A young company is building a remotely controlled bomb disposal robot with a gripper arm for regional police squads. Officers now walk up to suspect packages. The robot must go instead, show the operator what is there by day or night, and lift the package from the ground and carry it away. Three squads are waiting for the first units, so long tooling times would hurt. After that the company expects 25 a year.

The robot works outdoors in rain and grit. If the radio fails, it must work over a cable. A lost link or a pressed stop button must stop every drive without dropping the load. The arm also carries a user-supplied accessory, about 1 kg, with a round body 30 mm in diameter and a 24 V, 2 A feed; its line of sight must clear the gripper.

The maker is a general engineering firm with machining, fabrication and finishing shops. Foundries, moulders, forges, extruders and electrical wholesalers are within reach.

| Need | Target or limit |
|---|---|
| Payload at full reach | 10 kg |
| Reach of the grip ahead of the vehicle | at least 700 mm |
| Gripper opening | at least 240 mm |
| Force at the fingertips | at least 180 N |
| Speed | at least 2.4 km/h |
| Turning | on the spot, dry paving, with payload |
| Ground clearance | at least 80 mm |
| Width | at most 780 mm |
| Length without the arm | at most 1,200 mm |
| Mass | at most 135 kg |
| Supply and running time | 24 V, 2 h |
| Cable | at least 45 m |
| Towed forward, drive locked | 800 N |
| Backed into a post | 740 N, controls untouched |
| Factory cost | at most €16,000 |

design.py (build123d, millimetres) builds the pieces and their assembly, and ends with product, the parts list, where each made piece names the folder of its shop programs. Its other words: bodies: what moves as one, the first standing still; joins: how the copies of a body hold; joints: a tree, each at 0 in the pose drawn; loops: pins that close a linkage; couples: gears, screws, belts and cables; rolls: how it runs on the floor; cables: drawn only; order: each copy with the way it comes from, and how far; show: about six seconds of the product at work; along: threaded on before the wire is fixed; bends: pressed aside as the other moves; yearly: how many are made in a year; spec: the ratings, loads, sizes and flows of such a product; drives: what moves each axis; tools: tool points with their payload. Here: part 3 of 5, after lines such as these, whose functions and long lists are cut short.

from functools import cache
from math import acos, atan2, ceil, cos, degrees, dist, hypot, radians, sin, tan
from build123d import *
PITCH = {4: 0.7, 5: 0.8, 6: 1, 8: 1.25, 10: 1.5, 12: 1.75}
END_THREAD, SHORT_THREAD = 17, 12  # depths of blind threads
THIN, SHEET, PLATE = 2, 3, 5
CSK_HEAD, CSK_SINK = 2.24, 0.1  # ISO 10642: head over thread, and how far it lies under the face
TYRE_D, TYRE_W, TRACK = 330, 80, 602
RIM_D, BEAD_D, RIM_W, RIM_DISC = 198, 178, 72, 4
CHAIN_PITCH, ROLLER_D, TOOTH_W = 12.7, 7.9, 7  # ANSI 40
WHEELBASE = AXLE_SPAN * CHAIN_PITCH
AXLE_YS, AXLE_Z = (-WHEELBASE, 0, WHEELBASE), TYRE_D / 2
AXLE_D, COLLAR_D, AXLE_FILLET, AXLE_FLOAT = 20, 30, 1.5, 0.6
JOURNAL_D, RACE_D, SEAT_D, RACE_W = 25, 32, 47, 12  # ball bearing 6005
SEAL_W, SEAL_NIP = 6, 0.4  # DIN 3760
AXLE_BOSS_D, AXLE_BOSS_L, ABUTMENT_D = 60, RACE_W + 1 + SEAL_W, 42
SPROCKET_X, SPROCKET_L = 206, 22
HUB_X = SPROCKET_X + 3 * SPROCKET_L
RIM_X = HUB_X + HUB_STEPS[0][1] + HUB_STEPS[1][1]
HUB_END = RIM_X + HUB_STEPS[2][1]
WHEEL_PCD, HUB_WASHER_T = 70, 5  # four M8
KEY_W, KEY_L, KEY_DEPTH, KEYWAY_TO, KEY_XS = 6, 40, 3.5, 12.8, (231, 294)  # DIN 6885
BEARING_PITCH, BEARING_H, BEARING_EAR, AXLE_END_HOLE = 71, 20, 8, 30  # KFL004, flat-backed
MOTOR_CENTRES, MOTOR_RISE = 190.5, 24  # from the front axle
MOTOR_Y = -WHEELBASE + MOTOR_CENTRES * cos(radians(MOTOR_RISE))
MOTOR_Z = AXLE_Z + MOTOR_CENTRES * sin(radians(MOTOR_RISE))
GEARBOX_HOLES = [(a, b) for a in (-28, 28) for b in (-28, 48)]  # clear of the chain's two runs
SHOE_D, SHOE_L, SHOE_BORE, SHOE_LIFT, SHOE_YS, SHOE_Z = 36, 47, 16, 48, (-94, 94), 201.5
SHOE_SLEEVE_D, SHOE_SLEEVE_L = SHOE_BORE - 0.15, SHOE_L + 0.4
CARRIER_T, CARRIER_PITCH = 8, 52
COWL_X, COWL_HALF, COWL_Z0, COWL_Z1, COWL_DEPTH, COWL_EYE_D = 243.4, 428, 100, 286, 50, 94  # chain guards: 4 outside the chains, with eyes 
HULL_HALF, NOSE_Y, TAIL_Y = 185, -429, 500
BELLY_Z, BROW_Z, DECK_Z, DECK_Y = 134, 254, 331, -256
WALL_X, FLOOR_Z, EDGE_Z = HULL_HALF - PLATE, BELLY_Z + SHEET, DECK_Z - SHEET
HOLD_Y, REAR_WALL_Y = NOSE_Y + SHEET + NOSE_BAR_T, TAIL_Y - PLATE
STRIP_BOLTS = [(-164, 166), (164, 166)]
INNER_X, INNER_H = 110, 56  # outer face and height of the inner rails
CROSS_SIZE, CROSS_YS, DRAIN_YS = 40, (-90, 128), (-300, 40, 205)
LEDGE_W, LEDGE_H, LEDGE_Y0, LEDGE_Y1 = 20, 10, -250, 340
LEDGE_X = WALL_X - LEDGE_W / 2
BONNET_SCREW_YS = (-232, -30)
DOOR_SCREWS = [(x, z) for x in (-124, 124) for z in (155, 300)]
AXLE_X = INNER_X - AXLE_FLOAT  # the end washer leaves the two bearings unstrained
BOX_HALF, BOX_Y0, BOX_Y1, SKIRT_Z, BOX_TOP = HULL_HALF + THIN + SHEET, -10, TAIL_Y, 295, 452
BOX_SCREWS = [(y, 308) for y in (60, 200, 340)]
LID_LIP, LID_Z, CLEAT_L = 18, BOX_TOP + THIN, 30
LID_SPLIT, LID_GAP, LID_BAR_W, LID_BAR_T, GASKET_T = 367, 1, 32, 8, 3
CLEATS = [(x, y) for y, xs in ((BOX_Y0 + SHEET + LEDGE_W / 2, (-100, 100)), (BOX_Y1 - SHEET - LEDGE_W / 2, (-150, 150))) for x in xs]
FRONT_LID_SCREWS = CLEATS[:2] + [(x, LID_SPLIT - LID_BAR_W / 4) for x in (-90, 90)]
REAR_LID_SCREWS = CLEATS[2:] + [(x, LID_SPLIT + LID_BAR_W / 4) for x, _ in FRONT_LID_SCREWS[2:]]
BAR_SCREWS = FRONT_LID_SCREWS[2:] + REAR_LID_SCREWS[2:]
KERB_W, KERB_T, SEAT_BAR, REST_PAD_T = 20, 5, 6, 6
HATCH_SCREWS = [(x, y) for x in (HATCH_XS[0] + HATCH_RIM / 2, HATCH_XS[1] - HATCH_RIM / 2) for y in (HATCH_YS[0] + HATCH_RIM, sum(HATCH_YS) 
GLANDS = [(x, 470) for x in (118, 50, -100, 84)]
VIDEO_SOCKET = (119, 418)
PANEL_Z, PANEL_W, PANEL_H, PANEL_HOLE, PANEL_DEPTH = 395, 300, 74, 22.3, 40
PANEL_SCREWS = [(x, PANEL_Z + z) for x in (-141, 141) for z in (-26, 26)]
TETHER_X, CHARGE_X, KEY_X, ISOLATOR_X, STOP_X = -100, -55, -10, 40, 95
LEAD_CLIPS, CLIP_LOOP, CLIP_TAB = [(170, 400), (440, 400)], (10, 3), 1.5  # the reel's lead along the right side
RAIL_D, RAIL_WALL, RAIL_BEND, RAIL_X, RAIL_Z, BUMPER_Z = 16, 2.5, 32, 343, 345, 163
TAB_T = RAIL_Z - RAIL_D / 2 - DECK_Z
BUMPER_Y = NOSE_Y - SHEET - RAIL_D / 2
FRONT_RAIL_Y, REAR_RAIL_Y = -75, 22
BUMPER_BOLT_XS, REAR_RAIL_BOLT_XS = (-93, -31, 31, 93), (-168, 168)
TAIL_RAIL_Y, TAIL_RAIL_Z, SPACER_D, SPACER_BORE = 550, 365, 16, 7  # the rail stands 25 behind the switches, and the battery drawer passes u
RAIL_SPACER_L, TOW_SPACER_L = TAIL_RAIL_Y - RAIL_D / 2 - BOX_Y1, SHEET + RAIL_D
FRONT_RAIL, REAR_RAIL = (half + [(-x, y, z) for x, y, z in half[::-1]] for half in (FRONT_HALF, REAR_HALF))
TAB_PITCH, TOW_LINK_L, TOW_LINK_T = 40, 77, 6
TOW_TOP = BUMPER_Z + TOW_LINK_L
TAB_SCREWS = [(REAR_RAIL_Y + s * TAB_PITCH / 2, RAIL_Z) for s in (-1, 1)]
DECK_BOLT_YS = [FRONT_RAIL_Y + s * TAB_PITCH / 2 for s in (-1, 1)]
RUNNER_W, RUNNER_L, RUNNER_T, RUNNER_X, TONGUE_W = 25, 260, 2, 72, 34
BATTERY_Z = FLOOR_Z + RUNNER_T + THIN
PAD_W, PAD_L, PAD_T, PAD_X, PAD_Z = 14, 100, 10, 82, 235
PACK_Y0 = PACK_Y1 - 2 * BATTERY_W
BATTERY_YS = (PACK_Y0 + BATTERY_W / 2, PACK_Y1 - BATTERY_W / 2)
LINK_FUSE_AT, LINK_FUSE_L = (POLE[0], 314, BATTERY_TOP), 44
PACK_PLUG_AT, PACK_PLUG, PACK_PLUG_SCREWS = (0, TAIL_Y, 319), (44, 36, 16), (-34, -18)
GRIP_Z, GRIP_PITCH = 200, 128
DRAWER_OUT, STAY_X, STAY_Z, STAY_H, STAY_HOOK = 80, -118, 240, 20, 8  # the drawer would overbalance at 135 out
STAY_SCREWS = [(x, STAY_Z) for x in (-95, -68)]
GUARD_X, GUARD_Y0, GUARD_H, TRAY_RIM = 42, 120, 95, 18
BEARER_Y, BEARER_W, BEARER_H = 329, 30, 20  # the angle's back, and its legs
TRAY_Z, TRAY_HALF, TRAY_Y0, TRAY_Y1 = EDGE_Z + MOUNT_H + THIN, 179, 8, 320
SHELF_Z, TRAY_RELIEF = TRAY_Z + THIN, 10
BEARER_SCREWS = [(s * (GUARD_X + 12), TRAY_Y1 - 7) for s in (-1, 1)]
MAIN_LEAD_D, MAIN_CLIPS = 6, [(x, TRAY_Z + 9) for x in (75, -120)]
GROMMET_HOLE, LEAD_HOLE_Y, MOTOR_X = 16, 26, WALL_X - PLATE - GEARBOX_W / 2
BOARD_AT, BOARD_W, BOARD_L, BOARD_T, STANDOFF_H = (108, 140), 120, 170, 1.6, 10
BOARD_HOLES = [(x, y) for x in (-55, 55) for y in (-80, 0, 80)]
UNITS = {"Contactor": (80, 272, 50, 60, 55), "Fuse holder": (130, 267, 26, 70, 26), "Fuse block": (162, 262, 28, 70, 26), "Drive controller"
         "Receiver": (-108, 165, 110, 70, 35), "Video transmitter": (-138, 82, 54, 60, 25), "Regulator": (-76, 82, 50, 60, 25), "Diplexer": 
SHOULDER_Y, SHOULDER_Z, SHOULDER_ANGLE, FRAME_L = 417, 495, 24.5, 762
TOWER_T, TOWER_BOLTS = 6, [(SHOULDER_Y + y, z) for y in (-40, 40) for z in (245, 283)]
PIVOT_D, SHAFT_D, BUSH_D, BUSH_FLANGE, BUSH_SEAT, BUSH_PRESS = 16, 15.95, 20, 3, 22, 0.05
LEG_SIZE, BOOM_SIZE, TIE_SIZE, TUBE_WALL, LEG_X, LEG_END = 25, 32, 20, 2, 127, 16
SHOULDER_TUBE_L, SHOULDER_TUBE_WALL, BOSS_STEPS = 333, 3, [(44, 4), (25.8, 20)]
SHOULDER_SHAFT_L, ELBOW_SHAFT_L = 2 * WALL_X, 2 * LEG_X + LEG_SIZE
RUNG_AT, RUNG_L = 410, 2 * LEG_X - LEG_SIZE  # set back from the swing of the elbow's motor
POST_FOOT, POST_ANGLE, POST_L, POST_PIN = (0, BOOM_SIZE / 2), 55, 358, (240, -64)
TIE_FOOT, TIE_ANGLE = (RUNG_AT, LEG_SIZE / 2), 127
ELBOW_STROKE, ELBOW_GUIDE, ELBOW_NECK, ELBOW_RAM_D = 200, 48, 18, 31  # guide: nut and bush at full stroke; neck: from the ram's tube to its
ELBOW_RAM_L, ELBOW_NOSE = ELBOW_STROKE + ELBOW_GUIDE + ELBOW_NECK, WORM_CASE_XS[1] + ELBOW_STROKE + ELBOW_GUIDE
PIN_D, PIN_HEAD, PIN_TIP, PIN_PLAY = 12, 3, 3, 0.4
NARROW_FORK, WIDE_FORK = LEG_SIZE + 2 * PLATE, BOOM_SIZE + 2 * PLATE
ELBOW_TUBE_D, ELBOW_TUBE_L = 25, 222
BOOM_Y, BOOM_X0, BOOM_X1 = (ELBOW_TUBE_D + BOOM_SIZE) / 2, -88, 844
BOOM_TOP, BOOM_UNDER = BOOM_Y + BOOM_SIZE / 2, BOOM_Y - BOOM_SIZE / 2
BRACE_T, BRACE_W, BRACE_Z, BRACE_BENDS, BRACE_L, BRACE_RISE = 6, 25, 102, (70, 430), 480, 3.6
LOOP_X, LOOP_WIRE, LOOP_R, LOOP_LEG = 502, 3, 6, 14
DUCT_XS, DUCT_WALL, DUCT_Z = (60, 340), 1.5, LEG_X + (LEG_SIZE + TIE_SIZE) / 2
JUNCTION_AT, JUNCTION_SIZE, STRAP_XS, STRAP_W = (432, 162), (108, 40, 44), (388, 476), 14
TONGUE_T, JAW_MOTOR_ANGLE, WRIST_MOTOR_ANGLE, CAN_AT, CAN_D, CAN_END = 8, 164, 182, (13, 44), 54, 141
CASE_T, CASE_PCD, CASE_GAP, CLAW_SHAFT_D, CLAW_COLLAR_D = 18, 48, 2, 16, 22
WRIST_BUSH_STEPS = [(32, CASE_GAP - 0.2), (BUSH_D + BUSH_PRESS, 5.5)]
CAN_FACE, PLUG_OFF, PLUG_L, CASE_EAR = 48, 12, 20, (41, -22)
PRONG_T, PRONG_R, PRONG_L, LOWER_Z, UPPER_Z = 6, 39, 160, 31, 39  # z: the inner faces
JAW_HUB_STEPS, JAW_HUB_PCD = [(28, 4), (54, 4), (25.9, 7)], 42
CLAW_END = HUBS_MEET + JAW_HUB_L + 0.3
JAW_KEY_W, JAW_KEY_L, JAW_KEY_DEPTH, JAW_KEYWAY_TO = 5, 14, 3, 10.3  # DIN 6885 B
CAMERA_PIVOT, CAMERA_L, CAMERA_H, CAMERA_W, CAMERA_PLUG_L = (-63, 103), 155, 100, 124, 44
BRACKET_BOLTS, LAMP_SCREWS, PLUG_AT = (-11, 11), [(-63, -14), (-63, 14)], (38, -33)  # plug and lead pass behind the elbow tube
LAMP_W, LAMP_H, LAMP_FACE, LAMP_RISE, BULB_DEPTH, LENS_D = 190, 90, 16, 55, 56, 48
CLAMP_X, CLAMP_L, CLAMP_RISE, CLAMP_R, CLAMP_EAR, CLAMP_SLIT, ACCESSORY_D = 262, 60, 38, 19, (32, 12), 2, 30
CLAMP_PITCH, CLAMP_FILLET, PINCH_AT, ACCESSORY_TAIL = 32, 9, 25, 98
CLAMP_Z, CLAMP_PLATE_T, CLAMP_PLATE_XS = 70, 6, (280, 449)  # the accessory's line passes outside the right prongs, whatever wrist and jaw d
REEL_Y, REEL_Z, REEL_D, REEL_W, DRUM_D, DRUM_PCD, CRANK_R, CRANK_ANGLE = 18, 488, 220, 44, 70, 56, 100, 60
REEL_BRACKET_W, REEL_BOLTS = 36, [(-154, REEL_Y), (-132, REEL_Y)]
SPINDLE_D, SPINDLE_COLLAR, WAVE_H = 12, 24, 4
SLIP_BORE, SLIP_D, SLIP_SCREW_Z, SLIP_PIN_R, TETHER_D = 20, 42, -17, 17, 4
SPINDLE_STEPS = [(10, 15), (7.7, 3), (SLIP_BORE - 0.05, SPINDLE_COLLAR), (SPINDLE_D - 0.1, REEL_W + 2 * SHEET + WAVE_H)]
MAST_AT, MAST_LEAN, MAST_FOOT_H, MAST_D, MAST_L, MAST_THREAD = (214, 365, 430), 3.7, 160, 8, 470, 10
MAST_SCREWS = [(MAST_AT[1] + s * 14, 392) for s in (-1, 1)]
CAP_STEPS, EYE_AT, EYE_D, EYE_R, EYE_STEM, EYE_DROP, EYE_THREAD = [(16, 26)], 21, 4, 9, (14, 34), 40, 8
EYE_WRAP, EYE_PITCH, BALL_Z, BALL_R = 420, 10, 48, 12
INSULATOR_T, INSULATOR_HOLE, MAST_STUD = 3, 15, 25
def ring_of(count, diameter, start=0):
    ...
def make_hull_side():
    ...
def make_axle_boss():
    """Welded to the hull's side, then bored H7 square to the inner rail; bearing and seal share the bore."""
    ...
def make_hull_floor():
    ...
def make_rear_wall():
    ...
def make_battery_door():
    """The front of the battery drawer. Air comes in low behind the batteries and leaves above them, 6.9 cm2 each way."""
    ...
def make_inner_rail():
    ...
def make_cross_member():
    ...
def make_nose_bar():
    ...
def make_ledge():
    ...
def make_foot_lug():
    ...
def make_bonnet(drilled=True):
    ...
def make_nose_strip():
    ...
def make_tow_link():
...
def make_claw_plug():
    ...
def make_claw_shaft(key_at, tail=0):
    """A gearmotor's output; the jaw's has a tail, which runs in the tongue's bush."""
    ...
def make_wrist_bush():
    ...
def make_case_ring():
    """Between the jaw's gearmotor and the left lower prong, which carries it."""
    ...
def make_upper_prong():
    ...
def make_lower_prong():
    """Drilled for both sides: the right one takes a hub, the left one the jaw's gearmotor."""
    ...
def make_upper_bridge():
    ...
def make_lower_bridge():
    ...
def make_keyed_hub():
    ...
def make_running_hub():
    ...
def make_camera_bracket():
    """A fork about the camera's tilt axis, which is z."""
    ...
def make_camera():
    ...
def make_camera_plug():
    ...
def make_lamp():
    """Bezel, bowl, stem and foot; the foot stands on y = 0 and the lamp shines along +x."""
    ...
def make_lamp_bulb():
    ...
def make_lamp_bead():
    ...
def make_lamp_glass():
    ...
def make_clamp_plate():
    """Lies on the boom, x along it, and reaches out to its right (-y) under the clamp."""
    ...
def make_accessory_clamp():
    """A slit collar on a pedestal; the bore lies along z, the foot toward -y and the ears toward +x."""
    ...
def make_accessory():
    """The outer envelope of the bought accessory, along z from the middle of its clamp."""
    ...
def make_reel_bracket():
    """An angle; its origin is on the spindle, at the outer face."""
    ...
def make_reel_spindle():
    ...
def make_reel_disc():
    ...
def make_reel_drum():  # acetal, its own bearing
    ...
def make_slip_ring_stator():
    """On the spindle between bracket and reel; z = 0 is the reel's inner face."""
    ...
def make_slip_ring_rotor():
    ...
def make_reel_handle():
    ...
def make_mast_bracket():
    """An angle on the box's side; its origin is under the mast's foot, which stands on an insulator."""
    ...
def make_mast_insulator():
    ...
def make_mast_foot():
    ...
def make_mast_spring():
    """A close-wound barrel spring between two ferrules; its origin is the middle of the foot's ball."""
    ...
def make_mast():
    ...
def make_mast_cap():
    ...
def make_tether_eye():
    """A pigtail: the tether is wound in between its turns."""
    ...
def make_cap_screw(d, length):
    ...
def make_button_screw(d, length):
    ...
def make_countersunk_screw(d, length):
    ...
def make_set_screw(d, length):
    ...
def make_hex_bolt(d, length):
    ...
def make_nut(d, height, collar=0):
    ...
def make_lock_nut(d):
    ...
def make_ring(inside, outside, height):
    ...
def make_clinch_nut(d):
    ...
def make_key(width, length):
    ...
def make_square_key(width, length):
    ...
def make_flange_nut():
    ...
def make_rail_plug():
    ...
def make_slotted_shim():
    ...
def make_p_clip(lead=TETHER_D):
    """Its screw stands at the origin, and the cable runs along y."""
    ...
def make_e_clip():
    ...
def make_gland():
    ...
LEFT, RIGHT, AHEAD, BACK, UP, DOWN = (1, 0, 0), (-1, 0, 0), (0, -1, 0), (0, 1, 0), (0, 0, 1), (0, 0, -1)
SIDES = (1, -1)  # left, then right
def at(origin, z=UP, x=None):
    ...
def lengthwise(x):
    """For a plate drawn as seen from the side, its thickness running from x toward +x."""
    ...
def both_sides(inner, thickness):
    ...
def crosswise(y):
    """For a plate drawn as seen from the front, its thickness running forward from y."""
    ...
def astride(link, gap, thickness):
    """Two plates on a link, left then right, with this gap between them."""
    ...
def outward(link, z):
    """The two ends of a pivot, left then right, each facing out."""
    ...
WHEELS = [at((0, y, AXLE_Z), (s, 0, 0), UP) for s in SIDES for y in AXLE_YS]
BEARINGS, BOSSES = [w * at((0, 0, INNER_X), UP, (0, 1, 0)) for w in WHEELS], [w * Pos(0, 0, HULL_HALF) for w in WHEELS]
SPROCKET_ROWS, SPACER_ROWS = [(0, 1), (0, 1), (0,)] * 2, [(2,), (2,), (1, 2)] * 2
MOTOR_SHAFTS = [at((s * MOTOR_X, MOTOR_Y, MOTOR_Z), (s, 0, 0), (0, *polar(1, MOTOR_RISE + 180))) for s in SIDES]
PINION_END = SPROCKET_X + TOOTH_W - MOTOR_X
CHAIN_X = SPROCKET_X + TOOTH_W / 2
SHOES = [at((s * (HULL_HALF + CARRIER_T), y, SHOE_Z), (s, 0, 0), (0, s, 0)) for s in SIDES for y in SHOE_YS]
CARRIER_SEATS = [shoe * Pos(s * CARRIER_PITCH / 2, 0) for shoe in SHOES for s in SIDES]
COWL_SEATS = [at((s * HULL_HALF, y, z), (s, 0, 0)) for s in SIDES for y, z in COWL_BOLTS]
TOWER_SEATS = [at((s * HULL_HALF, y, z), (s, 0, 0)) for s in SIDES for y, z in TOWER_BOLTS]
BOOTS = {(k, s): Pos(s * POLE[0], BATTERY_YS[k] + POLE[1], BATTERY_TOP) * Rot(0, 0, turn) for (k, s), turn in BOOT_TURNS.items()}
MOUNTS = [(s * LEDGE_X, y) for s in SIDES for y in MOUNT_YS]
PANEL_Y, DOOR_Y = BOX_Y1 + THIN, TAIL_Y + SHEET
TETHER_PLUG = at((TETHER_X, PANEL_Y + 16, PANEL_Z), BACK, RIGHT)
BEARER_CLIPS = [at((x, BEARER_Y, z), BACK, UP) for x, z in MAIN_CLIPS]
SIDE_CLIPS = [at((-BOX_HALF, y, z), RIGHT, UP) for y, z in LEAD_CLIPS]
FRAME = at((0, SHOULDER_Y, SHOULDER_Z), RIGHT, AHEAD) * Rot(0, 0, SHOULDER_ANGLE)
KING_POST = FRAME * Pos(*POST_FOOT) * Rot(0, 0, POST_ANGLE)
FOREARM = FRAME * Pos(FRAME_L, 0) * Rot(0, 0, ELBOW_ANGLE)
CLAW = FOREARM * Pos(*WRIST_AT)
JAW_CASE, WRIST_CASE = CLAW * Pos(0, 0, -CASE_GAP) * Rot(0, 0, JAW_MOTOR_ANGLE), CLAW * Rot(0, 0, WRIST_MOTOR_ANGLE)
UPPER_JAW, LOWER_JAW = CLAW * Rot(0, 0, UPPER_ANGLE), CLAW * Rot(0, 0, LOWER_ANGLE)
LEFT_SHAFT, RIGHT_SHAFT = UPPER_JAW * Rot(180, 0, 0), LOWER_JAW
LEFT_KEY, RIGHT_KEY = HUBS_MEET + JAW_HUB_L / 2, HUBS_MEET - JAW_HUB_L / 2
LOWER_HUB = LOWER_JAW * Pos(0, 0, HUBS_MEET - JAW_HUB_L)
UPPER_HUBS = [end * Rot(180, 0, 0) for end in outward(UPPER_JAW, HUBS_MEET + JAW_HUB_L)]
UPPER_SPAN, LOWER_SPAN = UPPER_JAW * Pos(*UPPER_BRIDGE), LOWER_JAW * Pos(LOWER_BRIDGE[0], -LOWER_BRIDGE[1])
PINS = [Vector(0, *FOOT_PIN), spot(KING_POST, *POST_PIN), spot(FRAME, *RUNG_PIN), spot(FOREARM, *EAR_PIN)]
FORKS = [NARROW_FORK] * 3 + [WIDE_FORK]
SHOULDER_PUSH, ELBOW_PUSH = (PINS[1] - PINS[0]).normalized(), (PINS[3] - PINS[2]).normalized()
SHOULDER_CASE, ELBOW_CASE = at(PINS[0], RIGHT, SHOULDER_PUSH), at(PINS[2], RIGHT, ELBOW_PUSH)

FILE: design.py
JUNCTION = FRAME * at((JUNCTION_AT[0], -LEG_SIZE / 2, JUNCTION_AT[1]), (0, 1, 0), (1, 0, 0))
CAMERA = FOREARM * Pos(*CAMERA_PIVOT)
LAMP = CAMERA * Pos(0, CAMERA_H / 2)
CLAMP = FOREARM * at((CLAMP_X, BOOM_TOP + CLAMP_PLATE_T + CLAMP_RISE, CLAMP_Z), (-1, 0, 0), (0, 0, 1))
LEG_TIES, BOOM_TIES = [(130, -LEG_X), (330, -LEG_X), (500, -LEG_X), (540, LEG_X)], (228, 525, 670)
REEL = at((-BOX_HALF - SPINDLE_COLLAR, REEL_Y, REEL_Z), RIGHT, UP) * Rot(0, 0, -CRANK_ANGLE)
REEL_OUT = REEL_W + 2 * SHEET
SLIP_RING = REEL * Rot(0, 0, CRANK_ANGLE)
DRUM_SEATS = [REEL * at((x, y, 0), DOWN, (x, y, 0)) for x, y in ring_of(4, DRUM_PCD, 45)]
MAST_BALL = Pos(*MAST_AT) * Pos(0, 0, BALL_Z) * Rot(0, -MAST_LEAN, 0)
MAST = MAST_BALL * Pos(0, 0, MAST_FOOT_H - BALL_Z - MAST_THREAD)
MAST_CAP = MAST * Pos(0, 0, MAST_L - MAST_THREAD)


def each(piece, places):
    return [place * piece for place in places]


if __name__ == "__main__":
    assembly = Compound(children=[
        Pos(0, 0, BELLY_Z) * make_hull_floor(),  # Hull floor-1
        *each(make_hull_side(), both_sides(WALL_X, PLATE)),  # Hull side
        *each(make_axle_boss(), BOSSES),  # Axle boss
        *each(make_inner_rail(), both_sides(INNER_X - PLATE, PLATE)),  # Inner rail
        *each(make_cross_member(), [Pos(0, y, FLOOR_Z + CROSS_SIZE / 2) for y in CROSS_YS]),  # Cross member
        *each(make_foot_lug(), both_sides(LEG_SIZE / 2, PLATE)),  # Foot lug
        crosswise(HOLD_Y) * make_nose_bar(),  # Nose bar-1
        crosswise(TAIL_Y) * make_rear_wall(),  # Rear wall-1
        *each(make_ledge(), [Pos(s * LEDGE_X, 0, EDGE_Z - LEDGE_H) for s in SIDES]),  # Ledge
        *each(make_battery_stop(), [crosswise(PACK_Y0) * Pos(s * RUNNER_X, 0) for s in SIDES]),  # Battery stop
        *each(make_battery_runner(), [Pos(s * RUNNER_X, TAIL_Y - 1, FLOOR_Z) for s in SIDES]),  # Battery runner
        Pos(0, 0, FLOOR_Z + RUNNER_T) * make_battery_tray(),  # Battery tray-1
        *each(make_clinch_nut(5), [at((s * WALL_X, y, z), (-s, 0, 0)) for s in SIDES for y, z in BOX_SCREWS]),  # Hull nut
        *each(make_clinch_nut(5), [at((x, REAR_WALL_Y, z), AHEAD) for x, z in DOOR_SCREWS]),  # Door nut
        crosswise(DOOR_Y) * make_battery_door(),  # Battery door-1
        *each(make_button_screw(5, 12), [at((x, DOOR_Y, z), BACK) for x, z in DOOR_SCREWS]),  # Door screw
        at((0, DOOR_Y, GRIP_Z), BACK, LEFT) * make_drawer_handle(),  # Drawer handle-1
        *each(make_button_screw(5, 12), [at((s * GRIP_PITCH / 2, TAIL_Y, GRIP_Z), AHEAD) for s in SIDES]),  # Drawer screw
        *each(make_clinch_nut(5), [at((x, TAIL_Y, z), AHEAD) for x, z in STAY_SCREWS]),  # Stay nut
        Pos(0, 0, STAY_Z) * make_drawer_stay(),  # Drawer stay-1
        *each(make_button_screw(5, 10), [at((x, DOOR_Y + SHEET, z), BACK) for x, z in STAY_SCREWS]),  # Stay screw
        Pos(0, 0, 0) * make_bonnet(),  # Bonnet-1
        *each(make_button_screw(5, 12), [Pos(s * LEDGE_X, y, DECK_Z) for s in SIDES for y in BONNET_SCREW_YS]),  # Bonnet screw
        crosswise(NOSE_Y) * make_nose_strip(),  # Nose strip-1
        *each(make_ring(8.4, 16, 1.6), [at((x, NOSE_Y - SHEET, z), AHEAD) for x, z in STRIP_BOLTS]),  # Strip washer
        *each(make_hex_bolt(8, 20), [at((x, NOSE_Y - SHEET - 1.6, z), AHEAD) for x, z in STRIP_BOLTS]),  # Strip bolt

        *each(make_ring(COLLAR_D - SEAL_NIP, SEAT_D + SEAL_NIP, SEAL_W), [boss * Pos(0, 0, AXLE_BOSS_L - SEAL_W) for boss in BOSSES]),  # Lip seal
        *each(make_ring(RACE_D, SEAT_D, RACE_W), BOSSES),  # Wheel bearing outer ring
        *each(make_ring(JOURNAL_D, RACE_D, RACE_W), BOSSES),  # Wheel bearing inner ring
        *each(make_bearing_housing(), BEARINGS),  # Flange bearing
        *each(make_bearing_ring(), BEARINGS),  # Bearing ring
        *each(make_hex_bolt(8, 25), [b * at((x, 0, -PLATE), DOWN) for b in BEARINGS for x, _ in ring_of(2, BEARING_PITCH)]),  # Bearing bolt
        *each(make_flange_nut(), [b * Pos(x, 0, BEARING_EAR) for b in BEARINGS for x, _ in ring_of(2, BEARING_PITCH)]),  # Bearing nut
        *each(make_axle(), [w * Pos(0, 0, AXLE_X) for w in WHEELS]),  # Axle
        *each(make_ring(8.4, 24, 2), [w * Pos(0, 0, AXLE_X - 2) for w in WHEELS]),  # Axle end washer
        *each(make_hex_bolt(8, 16), [w * at((0, 0, AXLE_X - 2), DOWN) for w in WHEELS]),  # Axle end bolt
        *each(make_key(KEY_W, KEY_L), [w * Pos(AXLE_D / 2 - KEY_DEPTH, 0, x) for w in WHEELS for x in KEY_XS]),  # Axle key
        *each(make_axle_sprocket(), [w * Pos(0, 0, SPROCKET_X + k * SPROCKET_L) for w, rows in zip(WHEELS, SPROCKET_ROWS) for k in rows]),  # Axle sprocket
        *each(make_axle_spacer(), [w * Pos(0, 0, SPROCKET_X + k * SPROCKET_L) for w, rows in zip(WHEELS, SPACER_ROWS) for k in rows]),  # Axle spacer
        *each(make_wheel_hub(), [w * Pos(0, 0, HUB_X) for w in WHEELS]),  # Wheel hub
        *each(make_ring(13, 35, HUB_WASHER_T), [w * Pos(0, 0, HUB_END) for w in WHEELS]),  # Hub washer
        *each(make_lock_nut(12), [w * Pos(0, 0, HUB_END + HUB_WASHER_T) for w in WHEELS]),  # Hub nut
        *each(make_rim(), [w * Pos(0, 0, TRACK / 2) for w in WHEELS]),  # Rim
        *each(make_tyre(), [w * Pos(0, 0, TRACK / 2) for w in WHEELS]),  # Tyre
        *each(make_hex_bolt(8, 16), [w * Pos(x, y, RIM_X + RIM_DISC) for w in WHEELS for x, y in ring_of(4, WHEEL_PCD, 45)]),  # Wheel bolt
        *each(make_motor_plate(), [side * Pos(MOTOR_Y, MOTOR_Z) for side in both_sides(WALL_X - PLATE, PLATE)]),  # Motor plate
        *each(make_drive_motor(), [lengthwise(s * MOTOR_X) * Pos(MOTOR_Y, MOTOR_Z) for s in SIDES]),  # Drive motor
        *each(make_drive_shaft(), MOTOR_SHAFTS),  # Drive shaft
        *each(make_ring(6.4, 12, 1.6), [at((s * HULL_HALF, MOTOR_Y + y, MOTOR_Z + z), (s, 0, 0)) for s in SIDES for y, z in GEARBOX_HOLES]),  # Motor washer
        *each(make_hex_bolt(6, 25), [at((s * (HULL_HALF + 1.6), MOTOR_Y + y, MOTOR_Z + z), (s, 0, 0)) for s in SIDES for y, z in GEARBOX_HOLES]),  # Motor screw
        *each(make_motor_sprocket(), [m * Pos(0, 0, PINION_END - TOOTH_W) for m in MOTOR_SHAFTS]),  # Motor sprocket
        *each(make_ring(6.6, 22, 2), [m * Pos(0, 0, PINION_END) for m in MOTOR_SHAFTS]),  # Sprocket washer
        *each(make_button_screw(6, 16), [m * Pos(0, 0, PINION_END + 2) for m in MOTOR_SHAFTS]),  # Sprocket screw
        *each(make_motor_chain(), [lengthwise(s * CHAIN_X) * Pos(-WHEELBASE, AXLE_Z) * Rot(0, 0, MOTOR_RISE) for s in SIDES]),  # Motor chain
        *each(make_axle_chain(), [lengthwise(s * x) * Pos(y, AXLE_Z) for s in SIDES for x, y in ((CHAIN_X + SPROCKET_L, -WHEELBASE), (CHAIN_X, 0))]),  # Axle chain
        *each(make_shoe_carrier(), [shoe * Pos(0, 0, -CARRIER_T) for shoe in SHOES]),  # Shoe carrier
        *each(make_shoe_sleeve(), SHOES),  # Shoe sleeve
        *each(make_chain_shoe(), [shoe * Pos(0, 0, (SHOE_SLEEVE_L - SHOE_L) / 2) for shoe in SHOES]),  # Chain shoe
        *each(make_ring(8.4, 24, 2), [shoe * Pos(0, 0, SHOE_SLEEVE_L) for shoe in SHOES]),  # Shoe washer

        *each(make_countersunk_screw(8, 70), [shoe * at((0, 0, CSK_SINK - CARRIER_T), DOWN) for shoe in SHOES]),  # Shoe screw
        *each(make_lock_nut(8), [shoe * Pos(0, 0, SHOE_SLEEVE_L + 2) for shoe in SHOES]),  # Shoe nut
        *each(make_clinch_nut(6), [seat * at((0, 0, -CARRIER_T - PLATE), DOWN) for seat in CARRIER_SEATS]),  # Carrier nut
        *each(make_ring(6.4, 12, 1.6), CARRIER_SEATS),  # Carrier washer
        *each(make_hex_bolt(6, 20), [seat * Pos(0, 0, 1.6) for seat in CARRIER_SEATS]),  # Carrier bolt
        *each(make_clinch_nut(6), [seat * at((0, 0, -PLATE), DOWN) for seat in COWL_SEATS]),  # Guard nut
        *each(make_guard_spacer(), COWL_SEATS),  # Guard spacer
        *each(make_chain_guard(), [lengthwise(COWL_X), at((-COWL_X, 0, 0), RIGHT, AHEAD)]),  # Chain guard
        *each(make_hex_bolt(6, 70), [seat * Pos(0, 0, COWL_X - HULL_HALF + THIN) for seat in COWL_SEATS]),  # Guard bolt

        *each(make_battery(), [Pos(0, y, BATTERY_Z) for y in BATTERY_YS]),  # Battery
        Pos(0, 0, 0) * make_battery_strap(),  # Battery strap-1
        *each(make_pole_boot(), BOOTS.values()),  # Pole boot
        Pos(*LINK_FUSE_AT) * make_link_fuse(),  # Link fuse-1
        *each(make_battery_pad(), [crosswise(TAIL_Y) * Pos(s * PAD_X, PAD_Z) for s in SIDES]),  # Battery pad
        Pos(*PACK_PLUG_AT) * make_battery_plug(),  # Battery plug-1
        Pos(*PACK_PLUG_AT) * make_battery_socket(),  # Battery socket-1
        *each(make_button_screw(4, 10), [at((x, DOOR_Y, PACK_PLUG_AT[2]), BACK) for x in PACK_PLUG_SCREWS]),  # Plug screw
        *each(make_rubber_mount(), [Pos(x, y, EDGE_Z) for x, y in MOUNTS]),  # Rubber mount
        Pos(0, BEARER_Y, TRAY_Z - THIN) * Rot(0, 0, 180) * make_tray_bearer(),  # Tray bearer-1
        *each(make_clinch_nut(4), [at((x, y, TRAY_Z - THIN), DOWN) for x, y in BEARER_SCREWS]),  # Bearer nut
        *each(make_button_screw(4, 8), [Pos(x, y, SHELF_Z) for x, y in BEARER_SCREWS]),  # Bearer screw
        *each(make_p_clip(MAIN_LEAD_D), BEARER_CLIPS),  # Main clip
        *each(make_button_screw(5, 8), [clip * Pos(0, 0, CLIP_TAB) for clip in BEARER_CLIPS]),  # Main clip screw
        *each(make_clinch_nut(5), [clip * at((0, 0, -THIN), DOWN) for clip in BEARER_CLIPS]),  # Main clip nut
        *each(make_ring(6.4, 18, THIN), [Pos(x, y, TRAY_Z - THIN) for x, y in MOUNTS[::2]]),  # Mount spacer
        Pos(0, 0, TRAY_Z) * make_electronics_tray(),  # Electronics tray-1
        *each(make_splash_guard(), both_sides(GUARD_X, THIN)),  # Splash guard
        *each(make_lock_nut(6), [Pos(x, y, SHELF_Z) for x, y in MOUNTS]),  # Tray nut
        *each(make_grommet(), [Pos(s * MOTOR_X, LEAD_HOLE_Y, TRAY_Z) for s in SIDES]),  # Grommet
        *each(make_ring(3, 4.2, STANDOFF_H), [Pos(*BOARD_AT) * Pos(x, y, TRAY_Z) for x, y in BOARD_HOLES]),  # Standoff
        Pos(*BOARD_AT, TRAY_Z + STANDOFF_H) * make_relay_board(),  # Relay board-1
        *each(make_button_screw(3, 6), [Pos(*BOARD_AT) * Pos(x, y, TRAY_Z + STANDOFF_H + BOARD_T) for x, y in BOARD_HOLES]),  # Board screw
        Pos(*UNITS["Contactor"][:2], SHELF_Z) * make_unit("Contactor"),  # Contactor-1
        Pos(*UNITS["Fuse holder"][:2], SHELF_Z) * make_unit("Fuse holder"),  # Fuse holder-1
        Pos(*UNITS["Fuse block"][:2], SHELF_Z) * make_unit("Fuse block"),  # Fuse block-1
        Pos(*UNITS["Drive controller"][:2], SHELF_Z) * make_unit("Drive controller"),  # Drive controller-1
        Pos(*UNITS["Receiver"][:2], SHELF_Z) * make_unit("Receiver"),  # Receiver-1
        Pos(*UNITS["Video transmitter"][:2], SHELF_Z) * make_unit("Video transmitter"),  # Video transmitter-1
        Pos(*UNITS["Regulator"][:2], SHELF_Z) * make_unit("Regulator"),  # Regulator-1
        Pos(*UNITS["Diplexer"][:2], SHELF_Z) * make_unit("Diplexer"),  # Diplexer-1
        *each(make_button_screw(4, 10), [at((x, y + along, TRAY_Z), DOWN) for name, (x, y, *_) in UNITS.items() for _, along in unit_screws(name)]),  # Unit screw

        lengthwise(BOX_HALF - SHEET) * make_left_box_side(),  # Left box side-1
        lengthwise(-BOX_HALF) * make_right_box_side(),  # Right box side-1
        crosswise(BOX_Y0 + SHEET) * make_box_front(),  # Box front-1
        crosswise(BOX_Y1) * make_box_rear(),  # Box rear-1
        *each(make_lid_cleat(), [Pos(x, y, BOX_TOP - LEDGE_H) for x, y in CLEATS]),  # Lid cleat
        Pos(0, 0, BOX_TOP - THIN - LID_BAR_T) * make_lid_bar(),  # Lid bar-1
        Pos(0, 0, BOX_TOP - THIN) * make_lid_gasket(),  # Lid gasket-1
        *each(make_ring(5.3, 10, THIN), [Pos(x, y, BOX_TOP - THIN) for x, y in BAR_SCREWS]),  # Lid spacer
        Pos(0, 0, BOX_TOP - LEDGE_H) * make_reel_cleat(),  # Reel cleat-1
        *each(make_box_seat(), [Pos(s * (BOX_HALF - SHEET - SEAT_BAR / 2), 0, EDGE_Z + THIN) for s in SIDES]),  # Box seat
        *each(make_box_gasket(), [Pos(s * (WALL_X + PLATE / 2), 0, EDGE_Z) for s in SIDES]),  # Box gasket
        *each(make_slotted_shim(), [side * Pos(y, z) for side in both_sides(HULL_HALF, THIN) for y, z in BOX_SCREWS]),  # Box spacer
        *each(make_button_screw(5, 16), [at((s * BOX_HALF, y, z), (s, 0, 0)) for s in SIDES for y, z in BOX_SCREWS]),  # Box screw
        *each(make_clinch_nut(6), [at((s * (BOX_HALF - SHEET), y, z), (-s, 0, 0)) for s in SIDES for y, z in TAB_SCREWS]),  # Tab nut
        *each(make_clinch_nut(5), [at((BOX_HALF - SHEET, y, z), RIGHT) for y, z in MAST_SCREWS]),  # Mast bracket nut
        *each(make_clinch_nut(4), [at((x, BOX_Y1 - SHEET, z), AHEAD) for x, z in PANEL_SCREWS]),  # Panel nut
        *each(make_clinch_nut(6), [at((x, BOX_Y1 - SHEET, TAIL_RAIL_Z), AHEAD) for x in REAR_RAIL_BOLT_XS]),  # Rear rail nut
        at((VIDEO_SOCKET[0], BOX_Y0, VIDEO_SOCKET[1]), AHEAD) * make_video_socket(),  # Video socket-1
        at((VIDEO_SOCKET[0], BOX_Y0 + SHEET, VIDEO_SOCKET[1]), BACK) * make_nut(12, 6),  # Video socket nut-1
        crosswise(PANEL_Y) * make_rear_panel(),  # Rear panel-1
        *each(make_button_screw(4, 10), [at((x, PANEL_Y, z), BACK) for x, z in PANEL_SCREWS]),  # Panel screw
        at((STOP_X, PANEL_Y, PANEL_Z), BACK) * make_panel_part((15, 0), (15, 10), (10, 10), (10, 18), (20, 18), (20, 25), (14, 30), (0, 31)),  # Stop button-1
        at((ISOLATOR_X, PANEL_Y, PANEL_Z), BACK) * make_panel_part((20, 0), (20, 4), (12, 6), (12, 16), (0, 16), grip=(40, 8, 14)),  # Isolator-1
        at((KEY_X, PANEL_Y, PANEL_Z), BACK) * make_panel_part((14, 0), (14, 6), (12, 9), (0, 9), grip=(20, 2, 22)),  # Key switch-1
        at((CHARGE_X, PANEL_Y, PANEL_Z), BACK) * make_panel_part((15, 0), (15, 3), (11, 3), (11, 12), (9, 12), (9, 2), (0, 2)),  # Charge socket-1
        at((TETHER_X, PANEL_Y, PANEL_Z), BACK) * make_panel_part((16, 0), (16, 3), (13, 3), (13, 16), (11, 16), (11, 4), (0, 4)),  # Tether socket-1
        *each(make_nut(22, 6), [at((x, BOX_Y1, PANEL_Z), AHEAD) for x in (STOP_X, ISOLATOR_X, KEY_X, CHARGE_X, TETHER_X)]),  # Barrel nut
        Pos(0, 0, 0) * make_lid(),  # Lid-1
        Pos(0, 0, 0) * make_rear_lid(),  # Rear lid-1
        *each(make_button_screw(5, 12), [Pos(x, y, LID_Z) for x, y in FRONT_LID_SCREWS + REAR_LID_SCREWS]),  # Lid screw
        *each(make_gland(), [Pos(x, y, LID_Z) for x, y in GLANDS]),  # Gland
        *each(make_nut(16, 8), [at((x, y, BOX_TOP), DOWN) for x, y in GLANDS]),  # Gland nut
        *each(make_tower_collar(), [Pos(s * (WALL_X - TOWER_T / 2), SHOULDER_Y, LID_Z) for s in SIDES]),  # Tower collar
        *each(make_slot_kerb(), [Pos(0, 0, LID_Z), Pos(0, 0, LID_Z + KERB_T) * Rot(0, 180, 0)]),  # Slot kerb
        *each(make_slot_flap(), [Pos(0, 0, LID_Z + KERB_T), Pos(0, 0, LID_Z + KERB_T + THIN) * Rot(0, 180, 0)]),  # Slot flap
        Pos(0, 0, LID_Z) * make_slot_dam(),  # Slot dam-1
        Pos(0, BOX_Y0 + 20, LID_Z) * make_rest_pad(),  # Rest pad-1
        *each(make_clinch_nut(4), [at((x, y, BOX_TOP), DOWN) for x, y in HATCH_SCREWS]),  # Hatch nut
        Pos(0, 0, LID_Z) * make_hatch_gasket(),  # Hatch gasket-1
        *each(make_ring(4.3, 8, THIN), [Pos(x, y, LID_Z) for x, y in HATCH_SCREWS]),  # Hatch spacer
        Pos(0, 0, LID_Z + THIN) * make_fuse_hatch(),  # Fuse hatch-1
        *each(make_button_screw(4, 10), [Pos(x, y, LID_Z + 2 * THIN) for x, y in HATCH_SCREWS]),  # Hatch screw

        Pos(0, 0, 0) * make_front_rail(),  # Front rail-1
        *each(make_hex_bolt(6, 35), [at((x, BUMPER_Y - RAIL_D / 2, BUMPER_Z), AHEAD) for x in BUMPER_BOLT_XS]),  # Bumper bolt
        *each(make_rail_plug(), [at(FRONT_RAIL[0], RIGHT), at(FRONT_RAIL[-1], LEFT)]),  # Rail plug
        *each(make_hex_bolt(6, 20), [Pos(s * LEDGE_X, y, DECK_Z + TAB_T) for s in SIDES for y in DECK_BOLT_YS]),  # Deck bolt
        crosswise(BUMPER_Y - RAIL_D / 2) * Pos(0, BUMPER_Z) * make_tow_link(),  # Tow link-1
        at((0, BUMPER_Y - RAIL_D / 2 - TOW_LINK_T, BUMPER_Z), AHEAD) * make_hex_bolt(6, 40),  # Tow bolt-1
        at((0, NOSE_Y, TOW_TOP), AHEAD) * make_tow_spacer(),  # Tow spacer-1
        at((0, NOSE_Y - TOW_SPACER_L - TOW_LINK_T, TOW_TOP), AHEAD) * make_cap_screw(6, 35),  # Tow screw-1
        at((0, NOSE_Y + SHEET, TOW_TOP), BACK) * make_clinch_nut(6),  # Tow nut-1
        Pos(0, 0, 0) * make_rear_rail(),  # Rear rail-1
        *each(make_rail_tab(), [side * Pos(REAR_RAIL_Y, RAIL_Z) for side in both_sides(BOX_HALF, TAB_T)] + [at((s * LEDGE_X, FRONT_RAIL_Y, DECK_Z), UP, BACK) for s in SIDES]),  # Rail tab
        *each(make_button_screw(6, 16), [at((s * (BOX_HALF + TAB_T), y, z), (s, 0, 0)) for s in SIDES for y, z in TAB_SCREWS]),  # Tab screw
        *each(make_rail_spacer(), [at((x, BOX_Y1, TAIL_RAIL_Z), BACK) for x in REAR_RAIL_BOLT_XS]),  # Rail spacer
        *each(make_hex_bolt(6, 70), [at((x, TAIL_RAIL_Y + RAIL_D / 2, TAIL_RAIL_Z), BACK) for x in REAR_RAIL_BOLT_XS]),  # Rear rail bolt

        Pos(-BOX_HALF, REEL_Y, REEL_Z) * make_reel_bracket(),  # Reel bracket-1
        *each(make_hex_bolt(6, 16), [Pos(x, y, LID_Z + PLATE) for x, y in REEL_BOLTS]),  # Reel bolt
        REEL * Pos(0, 0, -sum(length for _, length in SPINDLE_STEPS[:3])) * make_reel_spindle(),  # Reel spindle-1
        at((PLATE - BOX_HALF, REEL_Y, REEL_Z), LEFT, BACK) * make_lock_nut(10),  # Spindle nut-1
        SLIP_RING * make_slip_ring_stator(),  # Slip ring stator-1
        REEL * make_slip_ring_rotor(),  # Slip ring rotor-1
        SLIP_RING * at((SPINDLE_STEPS[2][0] / 2 + 10, 0, SLIP_SCREW_Z), (1, 0, 0)) * make_set_screw(4, 10),  # Slip ring screw-1
        TETHER_PLUG * make_tether_plug(),  # Tether plug-1
        *each(make_p_clip(), SIDE_CLIPS + DRUM_SEATS[:1]),  # Lead clip
        *each(make_button_screw(5, 10), [clip * Pos(0, 0, CLIP_TAB) for clip in SIDE_CLIPS]),  # Clip screw
        *each(make_clinch_nut(5), [clip * at((0, 0, -SHEET), DOWN) for clip in SIDE_CLIPS]),  # Clip nut
        *each(make_reel_disc(), [REEL, REEL * Pos(0, 0, SHEET + REEL_W)]),  # Reel disc
        REEL * Pos(0, 0, SHEET) * make_reel_drum(),  # Reel drum-1
        REEL * Pos(0, 0, SHEET) * make_ring(DRUM_D, 170, REEL_W),  # Tether coil-1
        *each(make_cap_screw(5, 60), [REEL * Pos(x, y, REEL_OUT) for x, y in ring_of(4, DRUM_PCD, 45)]),  # Drum screw
        *each(make_lock_nut(5), [DRUM_SEATS[0] * Pos(0, 0, CLIP_TAB), *DRUM_SEATS[1:]]),  # Drum nut
        REEL * Pos(CRANK_R, 0, REEL_OUT) * make_reel_handle(),  # Reel handle-1
        REEL * at((CRANK_R, 0, REEL_OUT - SHEET), DOWN) * make_button_screw(5, 12),  # Handle screw-1
        REEL * Pos(0, 0, REEL_OUT) * make_ring(13, 18, WAVE_H),  # Wave washer-1
        REEL * Pos(0, 0, SPINDLE_STEPS[3][1]) * make_ring(6.6, 22, 2),  # Reel washer-1
        REEL * Pos(0, 0, SPINDLE_STEPS[3][1] + 2) * make_button_screw(6, 16),  # Reel screw-1
        Pos(*MAST_AT) * make_mast_bracket(),  # Mast bracket-1
        *each(make_button_screw(5, 10), [at((BOX_HALF + SHEET, y, z), LEFT) for y, z in MAST_SCREWS]),  # Mast bracket screw
        Pos(*MAST_AT) * make_mast_foot(),  # Mast foot-1
        *each(make_mast_insulator(), [Pos(*MAST_AT) * Pos(0, 0, -INSULATOR_T), Pos(*MAST_AT) * at((0, 0, -INSULATOR_T - SHEET), DOWN)]),  # Mast insulator
        Pos(*MAST_AT) * at((0, 0, -2 * INSULATOR_T - SHEET), DOWN) * make_ring(10.5, 30, 2.5),  # Mast washer-1
        Pos(*MAST_AT) * at((0, 0, -2 * INSULATOR_T - SHEET - 2.5), DOWN) * make_lock_nut(10),  # Mast nut-1
        MAST_BALL * make_mast_spring(),  # Mast spring-1
        MAST * make_mast(),  # Mast-1
        MAST_CAP * make_mast_cap(),  # Mast cap-1
        MAST_CAP * Pos(0, 0, EYE_AT) * Rot(90, 0, 0) * make_tether_eye(),  # Tether eye-1

        *each(make_shoulder_tower(), both_sides(WALL_X - TOWER_T, TOWER_T)),  # Shoulder tower
        *each(make_ring(8.4, 16, 1.6), TOWER_SEATS),  # Tower washer
        *each(make_hex_bolt(8, 25), [seat * Pos(0, 0, 1.6) for seat in TOWER_SEATS]),  # Tower bolt
        *each(make_lock_nut(8), [at((s * (WALL_X - TOWER_T), y, z), (-s, 0, 0)) for s in SIDES for y, z in TOWER_BOLTS]),  # Tower nut
        FRAME * make_shoulder_shaft(),  # Shoulder shaft-1
        FOREARM * make_elbow_shaft(),  # Elbow shaft-1
        *each(make_ring(8.4, 24, 2), outward(FRAME, SHOULDER_SHAFT_L / 2) + outward(FOREARM, ELBOW_SHAFT_L / 2)),  # Shaft washer
        *each(make_hex_bolt(8, 16), outward(FRAME, SHOULDER_SHAFT_L / 2 + 2) + outward(FOREARM, ELBOW_SHAFT_L / 2 + 2)),  # Shaft bolt
        FRAME * Rot(0, 90, 0) * make_shoulder_tube(),  # Shoulder tube-1
        *each(make_shoulder_boss(), [end * Rot(180, 0, 0) for end in outward(FRAME, SHOULDER_TUBE_L / 2 + BOSS_STEPS[0][1])]),  # Shoulder boss
        *each(make_pivot_bush(), [end * at((0, 0, BUSH_FLANGE), DOWN) for end in outward(FRAME, SHOULDER_TUBE_L / 2 + BOSS_STEPS[0][1]) + outward(FOREARM, ELBOW_TUBE_L / 2)]),  # Pivot bush
        *each(make_frame_leg(), [FRAME * Pos(0, 0, -s * LEG_X) for s in SIDES]),  # Frame leg
        FRAME * Pos(RUNG_AT, 0) * Rot(0, -90, 0) * make_frame_rung(),  # Frame rung-1
        KING_POST * make_king_post(),  # King post-1
        *each(make_tube_plug(LEG_SIZE, TUBE_WALL), [end * Rot(0, 90, 0) for end in (*[FRAME * Pos(FRAME_L + LEG_END, 0, -s * LEG_X) for s in SIDES], KING_POST * Pos(POST_L, 0))]),  # Frame plug
        FRAME * Pos(*TIE_FOOT) * Rot(0, 0, TIE_ANGLE) * make_frame_tie(),  # Frame tie-1
        FRAME * Pos(0, 0, DUCT_Z) * make_cable_duct(),  # Cable duct-1
        *each(make_tube_plug(TIE_SIZE, DUCT_WALL, 12), [FRAME * at((x, 0, DUCT_Z), (-s, 0, 0), (0, 1, 0)) for x, s in zip(DUCT_XS, SIDES)]),  # Duct grommet
        *each(make_post_lug(), astride(KING_POST, LEG_SIZE, PLATE)),  # Post lug
        *each(make_rung_lug(), astride(FRAME, LEG_SIZE, PLATE)),  # Rung lug
        *each(make_junction_strap(), [FRAME * Pos(x, 0) for x in STRAP_XS]),  # Junction strap
        JUNCTION * make_junction_box(),  # Junction box-1
        *each(make_button_screw(5, 12), [JUNCTION * at((x - JUNCTION_AT[0], 0, -SHEET), DOWN) for x in STRAP_XS]),  # Junction screw
        *each(make_cable_tie(LEG_SIZE), [FRAME * Pos(x, 0, z) * Rot(0, 90, 0) for x, z in LEG_TIES]),  # Leg tie
        SHOULDER_CASE * make_shoulder_actuator(),  # Shoulder actuator-1
        at(PINS[1], RIGHT, SHOULDER_PUSH) * make_ram(26, 355, LEG_SIZE - 1),  # Shoulder ram-1
        ELBOW_CASE * make_elbow_actuator(),  # Elbow actuator-1
        at(PINS[3], RIGHT, ELBOW_PUSH) * make_ram(ELBOW_RAM_D, ELBOW_RAM_L, BOOM_SIZE - 1, ELBOW_NECK),  # Elbow ram-1
        *each(make_short_pin(), [at(p, RIGHT) * Pos(0, 0, -NARROW_FORK / 2 - PIN_HEAD) for p in PINS[:3]]),  # Short pin
        at(PINS[3], RIGHT) * Pos(0, 0, -WIDE_FORK / 2 - PIN_HEAD) * make_long_pin(),  # Long pin-1
        *each(make_e_clip(), [at(p, RIGHT, DOWN) * Pos(0, 0, fork / 2 + PIN_PLAY) for p, fork in zip(PINS, FORKS)]),  # Pin clip

        FOREARM * Pos(0, BOOM_Y) * make_boom(),  # Boom-1
        *each(make_boom_sleeve(), [FOREARM * at((x, BOOM_Y, 0), (0, 1, 0)) for x in BOOM_BOLT_XS]),  # Boom sleeve
        FOREARM * make_elbow_tube(),  # Elbow tube-1
        *each(make_boom_saddle(), astride(FOREARM, BOOM_SIZE, PLATE)),  # Boom saddle
        *each(make_boom_ear(), astride(FOREARM, BOOM_SIZE, PLATE)),  # Boom ear
        *each(make_boom_brace(), outward(FOREARM * Rot(0, 0, BRACE_RISE), 0)),  # Boom brace
        FOREARM * at((BOOM_X1, BOOM_Y, 0), (1, 0, 0), (0, 1, 0)) * make_boom_cap(),  # Boom cap-1
        CLAW * Pos(0, 0, -TONGUE_T / 2) * make_claw_tongue(),  # Claw tongue-1
        CLAW * Pos(0, 0, -TONGUE_T / 2 - WRIST_BUSH_STEPS[0][1]) * make_wrist_bush(),  # Wrist bush-1
        FOREARM * Pos(LOOP_X, BOOM_UNDER) * Rot(0, 0, -90) * make_boom_loop(),  # Boom loop-1
        FOREARM * at((BOOM_X0, BOOM_Y, 0), (-1, 0, 0), (0, 1, 0)) * make_tube_plug(BOOM_SIZE, TUBE_WALL),  # Boom plug-1
        *each(make_cable_tie(BOOM_SIZE), [FOREARM * Pos(x, BOOM_Y) * Rot(0, 90, 0) for x in BOOM_TIES]),  # Boom tie
        CAMERA * make_camera_bracket(),  # Camera bracket-1
        *each(make_button_screw(6, 45), [FOREARM * at((x, BOOM_TOP + SHEET, 0), (0, 1, 0)) for x in BOOM_BOLT_XS[:2]]),  # Bracket screw
        *each(make_lock_nut(6), [FOREARM * at((x, BOOM_UNDER, 0), (0, -1, 0)) for x in BOOM_BOLT_XS[:2]]),  # Bracket nut
        CAMERA * make_camera(),  # Camera-1
        CAMERA * at((CAMERA_L / 2 - 4, 0, 0), (1, 0, 0)) * make_ring(0, LENS_D, 3),  # Camera window-1
        *each(make_cap_screw(6, 12), outward(CAMERA, CAMERA_W / 2 + SHEET)),  # Tilt screw
        CAMERA * at((PLUG_AT[0], -CAMERA_H / 2, PLUG_AT[1]), (0, -1, 0)) * make_camera_plug(),  # Camera plug-1
        LAMP * make_lamp(),  # Lamp-1
        LAMP * at((LAMP_FACE - BULB_DEPTH, LAMP_RISE, 0), (1, 0, 0)) * make_lamp_bulb(),  # Lamp bulb-1
        LAMP * at((LAMP_FACE - 5, LAMP_RISE, 0), (1, 0, 0), (0, 1, 0)) * make_lamp_glass(),  # Lamp glass-1
        LAMP * at((LAMP_FACE, LAMP_RISE, 0), (1, 0, 0), (0, 1, 0)) * make_lamp_bead(),  # Lamp bead-1
        *each(make_button_screw(5, 10), [LAMP * at((x, SHEET, z), (0, 1, 0)) for x, z in LAMP_SCREWS]),  # Lamp screw
        CLAMP * make_accessory_clamp(),  # Accessory clamp-1
        *each(make_button_screw(6, 20), [CLAMP * at((0, -CLAMP_RISE - CLAMP_PLATE_T, s * CLAMP_PITCH / 2), (0, -1, 0)) for s in SIDES]),  # Clamp screw
        FOREARM * at((0, BOOM_TOP, 0), (0, 1, 0), (1, 0, 0)) * make_clamp_plate(),  # Clamp plate-1
        *each(make_button_screw(6, 50), [FOREARM * at((x, BOOM_TOP + CLAMP_PLATE_T, 0), (0, 1, 0)) for x in CLAMP_PLATE_XS]),  # Plate screw
        *each(make_lock_nut(6), [FOREARM * at((x, BOOM_UNDER, 0), (0, -1, 0)) for x in CLAMP_PLATE_XS]),  # Plate nut
        *each(make_cap_screw(5, 25), [CLAMP * at((PINCH_AT, CLAMP_EAR[1], s * CLAMP_PITCH / 2), (0, 1, 0)) for s in SIDES]),  # Pinch screw
        CLAMP * Rot(0, 180, 0) * make_accessory(),  # Accessory-1

        JAW_CASE * make_claw_motor(-1),  # Jaw motor-1
        WRIST_CASE * make_claw_motor(1),  # Wrist motor-1
        *each(make_button_screw(5, 10), [case * at((CAN_FACE, y, -s * z), (-1, 0, 0)) for case, s in zip((JAW_CASE, WRIST_CASE), SIDES) for y, z in CAN_SCREWS]),  # Can screw
        *each(make_button_screw(5, 16), [case * at((*CASE_EAR, -s * (TONGUE_T / 2 + CASE_T)), (0, 0, -s)) for case, s in zip((JAW_CASE, WRIST_CASE), SIDES)]),  # Gear case screw
        *each(make_claw_plug(), [case * at((CAN_END, CAN_AT[0] + PLUG_OFF, -s * CAN_AT[1]), (1, 0, 0)) for case, s in zip((JAW_CASE, WRIST_CASE), SIDES)]),  # Claw plug

        *each(make_countersunk_screw(6, 20), [CLAW * at((x, y, CSK_SINK - TONGUE_T / 2), DOWN) for x, y in TONGUE_SCREWS]),  # Case screw
        JAW_CASE * Pos(0, 0, CASE_GAP - LOWER_Z) * make_case_ring(),  # Case ring-1
        *each(make_countersunk_screw(6, 25), [JAW_CASE * at((x, y, CASE_GAP + CSK_SINK - LOWER_Z - PRONG_T), DOWN) for x, y in CASE_SCREWS]),  # Ring screw
        LEFT_SHAFT * make_claw_shaft(LEFT_KEY, tail=7.5),  # Jaw shaft-1
        RIGHT_SHAFT * make_claw_shaft(RIGHT_KEY),  # Wrist shaft-1
        *each(make_square_key(JAW_KEY_W, JAW_KEY_L), [shaft * Pos(CLAW_SHAFT_D / 2 - JAW_KEY_DEPTH, 0, z) for shaft, z in ((LEFT_SHAFT, LEFT_KEY), (RIGHT_SHAFT, RIGHT_KEY))]),  # Jaw key
        *each(make_upper_prong(), astride(UPPER_JAW, 2 * UPPER_Z, PRONG_T)),  # Upper prong
        *each(make_lower_prong(), astride(LOWER_JAW * Rot(180, 0, 0), 2 * LOWER_Z, PRONG_T)[::-1]),  # Lower prong
        *each(make_keyed_hub(), [UPPER_HUBS[0], LOWER_HUB]),  # Keyed hub
        UPPER_HUBS[1] * make_running_hub(),  # Running hub-1
        *each(make_button_screw(4, 10), [hub * at((x, y, JAW_HUB_STEPS[0][1]), DOWN) for hub in (*UPPER_HUBS, LOWER_HUB) for x, y in ring_of(4, JAW_HUB_PCD, 45)]),  # Prong screw
        UPPER_SPAN * make_upper_bridge(),  # Upper bridge-1
        LOWER_SPAN * make_lower_bridge(),  # Lower bridge-1
        *each(make_button_screw(6, 20), outward(UPPER_SPAN, UPPER_Z + PRONG_T) + outward(LOWER_SPAN, LOWER_Z + PRONG_T)),  # Bridge screw
        *each(make_ring(6.6, 22, 2), outward(CLAW, CLAW_END)),  # Claw washer
        *each(make_button_screw(6, 16), outward(CLAW, CLAW_END + 2)),  # Claw screw
    ])


# ---------------------------------------------------------------- product
AL_SHEET, AL_BAR, STEEL, SHAFT_STEEL, STAINLESS = "aluminium 5052-H32", "aluminium 6061-T6", "mild steel S235", "steel C45", "stainless steel 304"
TUBE_STEEL = "structural steel S355"
WHITE, BLACK = "#e4e7e2 paint", "#17181a paint"
MADE = [
    (AL_SHEET, WHITE, ["Hull floor", "Hull side", "Inner rail", "Foot lug", "Rear wall", "Battery stop", "Battery tray", "Battery door", "Bonnet", "Nose strip", "Left box side", "Right box side",
                       "Box front", "Box rear", "Lid", "Rear lid", "Fuse hatch", "Chain guard"]),
    (AL_SHEET, "aluminium", ["Motor plate", "Electronics tray", "Splash guard", "Rear panel", "Reel disc"]),
    (AL_BAR, WHITE, ["Cross member", "Nose bar", "Ledge", "Lid cleat", "Lid bar", "Reel cleat", "Axle boss", "Box seat", "Rail spacer", "Tow spacer", "Guard spacer"]),
    (AL_BAR, BLACK, ["Wheel hub", "Axle spacer", "Upper prong", "Lower prong", "Upper bridge", "Lower bridge", "Case ring", "Accessory clamp", "Clamp plate"]),
    (AL_BAR, "aluminium", ["Shoe carrier", "Reel handle", "Mast cap", "Tray bearer"]),
    (STEEL, "zinc steel", ["Drawer stay"]),
    (STEEL, WHITE, ["Shoulder tower", "Reel bracket", "Mast bracket"]),
    (TUBE_STEEL, WHITE, ["Shoulder tube", "Shoulder boss", "Frame leg", "Frame rung", "King post", "Frame tie", "Cable duct", "Post lug", "Rung lug", "Junction strap", "Tow link"]),
    (TUBE_STEEL, "#c4c8c6 paint", ["Front rail", "Rear rail", "Rail tab"]),
    (STEEL, BLACK, ["Camera bracket"]),
    (TUBE_STEEL, BLACK, ["Boom", "Boom sleeve", "Elbow tube", "Boom saddle", "Boom ear", "Boom brace", "Boom loop", "Boom cap", "Claw tongue"]),
    (SHAFT_STEEL, "zinc steel", ["Axle", "Shoe sleeve", "Short pin", "Long pin", "Reel spindle", "Shoulder shaft", "Elbow shaft"]),
    (SHAFT_STEEL, BLACK, ["Keyed hub"]),
    (STAINLESS, "stainless steel", ["Mast", "Tether eye"]),
    ("phosphor bronze", "bronze", ["Pivot bush", "Wrist bush"]),
    ("phosphor bronze", BLACK, ["Running hub"]),
    ("acetal (POM)", "black plastic", ["Chain shoe", "Reel drum"]),
    ("rubber EPDM", "black rubber", ["Slot kerb", "Slot dam", "Slot flap", "Tower collar", "Rest pad"]),
    ("foam", "black rubber", ["Box gasket", "Lid gasket", "Hatch gasket", "Battery pad"]),
    ("FR4", "green plastic", ["Relay board"]),
]
STANDARD = {
    "CLINCH M4": ["Panel nut", "Hatch nut", "Bearer nut"], "CLINCH M5": ["Hull nut", "Door nut", "Mast bracket nut", "Clip nut", "Stay nut", "Main clip nut"],
    "CLINCH M6": ["Rear rail nut", "Tab nut", "Carrier nut", "Tow nut", "Guard nut"], "STANDOFF M3x10": ["Standoff"],
    "ISO7380 M3x6": ["Board screw"], "ISO7380 M4x8": ["Bearer screw"], "ISO7380 M4x10": ["Unit screw", "Panel screw", "Prong screw", "Plug screw", "Hatch screw"],
    "ISO7380 M5x8": ["Main clip screw"], "ISO7380 M5x10": ["Mast bracket screw", "Lamp screw", "Can screw", "Clip screw", "Stay screw"],
    "ISO7380 M5x12": ["Door screw", "Bonnet screw", "Lid screw", "Handle screw", "Junction screw", "Drawer screw"], "ISO7380 M5x16": ["Box screw", "Gear case screw"],
    "ISO7380 M6x16": ["Tab screw", "Sprocket screw", "Reel screw", "Claw screw"], "ISO7380 M6x20": ["Bridge screw", "Clamp screw"], "ISO7380 M6x45": ["Bracket screw"], "ISO7380 M6x50": ["Plate screw"],
    "ISO4762 M5x25": ["Pinch screw"], "ISO4762 M5x60": ["Drum screw"], "ISO4762 M6x12": ["Tilt screw"], "ISO4762 M6x35": ["Tow screw"], "ISO4026 M4x10": ["Slip ring screw"],
    "ISO10642 M6x20": ["Case screw"], "ISO10642 M6x25": ["Ring screw"], "ISO10642 M8x70": ["Shoe screw"], "ISO4017 M6x70": ["Rear rail bolt", "Guard bolt"],
    "ISO4017 M6x16": ["Reel bolt"], "ISO4017 M6x20": ["Deck bolt", "Carrier bolt"], "ISO4017 M6x25": ["Motor screw"], "ISO4017 M6x35": ["Bumper bolt"], "ISO4017 M6x40": ["Tow bolt"],
    "ISO4017 M8x16": ["Axle end bolt", "Wheel bolt", "Shaft bolt"], "ISO4017 M8x20": ["Strip bolt"], "ISO4017 M8x25": ["Tower bolt", "Bearing bolt"],
    "ISO7040 M5": ["Drum nut"], "ISO7040 M6": ["Tray nut", "Bracket nut", "Plate nut"], "ISO7040 M8": ["Tower nut", "Shoe nut"], "ISO7040 M10": ["Spindle nut", "Mast nut"], "ISO7040 M12": ["Hub nut"],
    "ISO4035 M12x1": ["Video socket nut"], "ISO4035 M16x1.5": ["Gland nut"],
    "ISO7089 M6": ["Motor washer", "Carrier washer"], "ISO7089 M8": ["Strip washer", "Tower washer"], "DIN6799 10": ["Pin clip"],
}
BLACKENED = ("Hub nut", "Bridge screw", "Tilt screw", "Pinch screw", "Clamp screw", "Plate screw", "Plate nut", "Case screw", "Ring screw")


def bought(name, finish, material, grams, threads=()):
    return {"bought": name, "finish": finish, "material": material, "grams": grams, "threads": list(threads)}


def thread(d, start, end, male=False, pitch=None):
    return {"male": male, "d": d, "pitch": pitch or PITCH[d], "from": list(start), "to": list(end)}


def module(name, title, finish, grams):
    return bought(title, finish, "aluminium", grams, [thread(4, (x, y, 0), (x, y, 10)) for x, y in unit_screws(name)])


def case_threads(hand):
    socket_at = (CAN_AT[0] + PLUG_OFF, hand * CAN_AT[1])
    return ([thread(5, (CAN_FACE, y, hand * z), (CAN_FACE + SHORT_THREAD, y, hand * z)) for y, z in CAN_SCREWS]
            + [thread(d, (x, y, hand * TONGUE_T / 2), (x, y, hand * (TONGUE_T / 2 + CASE_T))) for d, places in ((6, CASE_SCREWS), (5, [CASE_EAR])) for x, y in places]
            + [thread(12, (CAN_END, *socket_at), (CAN_END - 10, *socket_at), pitch=1)])


def panel_part(title, finish, grams):
    return bought(title, finish, "PA6", grams, [thread(22, (0, 0, 0), (0, 0, -14), True, 1)])


WHEEL = "pneumatic wheel 330 x 80, knobby tyre on a steel rim"
BEARING = "sealed two-bolt flange ball bearing KFL004, 20 mm bore, self-aligning, with set screws"
DRIVE_MOTOR = "worm gear motor 24 V 400 W, 30:1 gearbox, 100 rpm, with spring-applied brake"
SHOULDER_ACTUATOR = "linear actuator 24 V 205 W, self-locking lead screw, 4.5 kN at 9 mm/s, 200 stroke, with adjustable limit switches and overload cut-out at 5.5 kN"
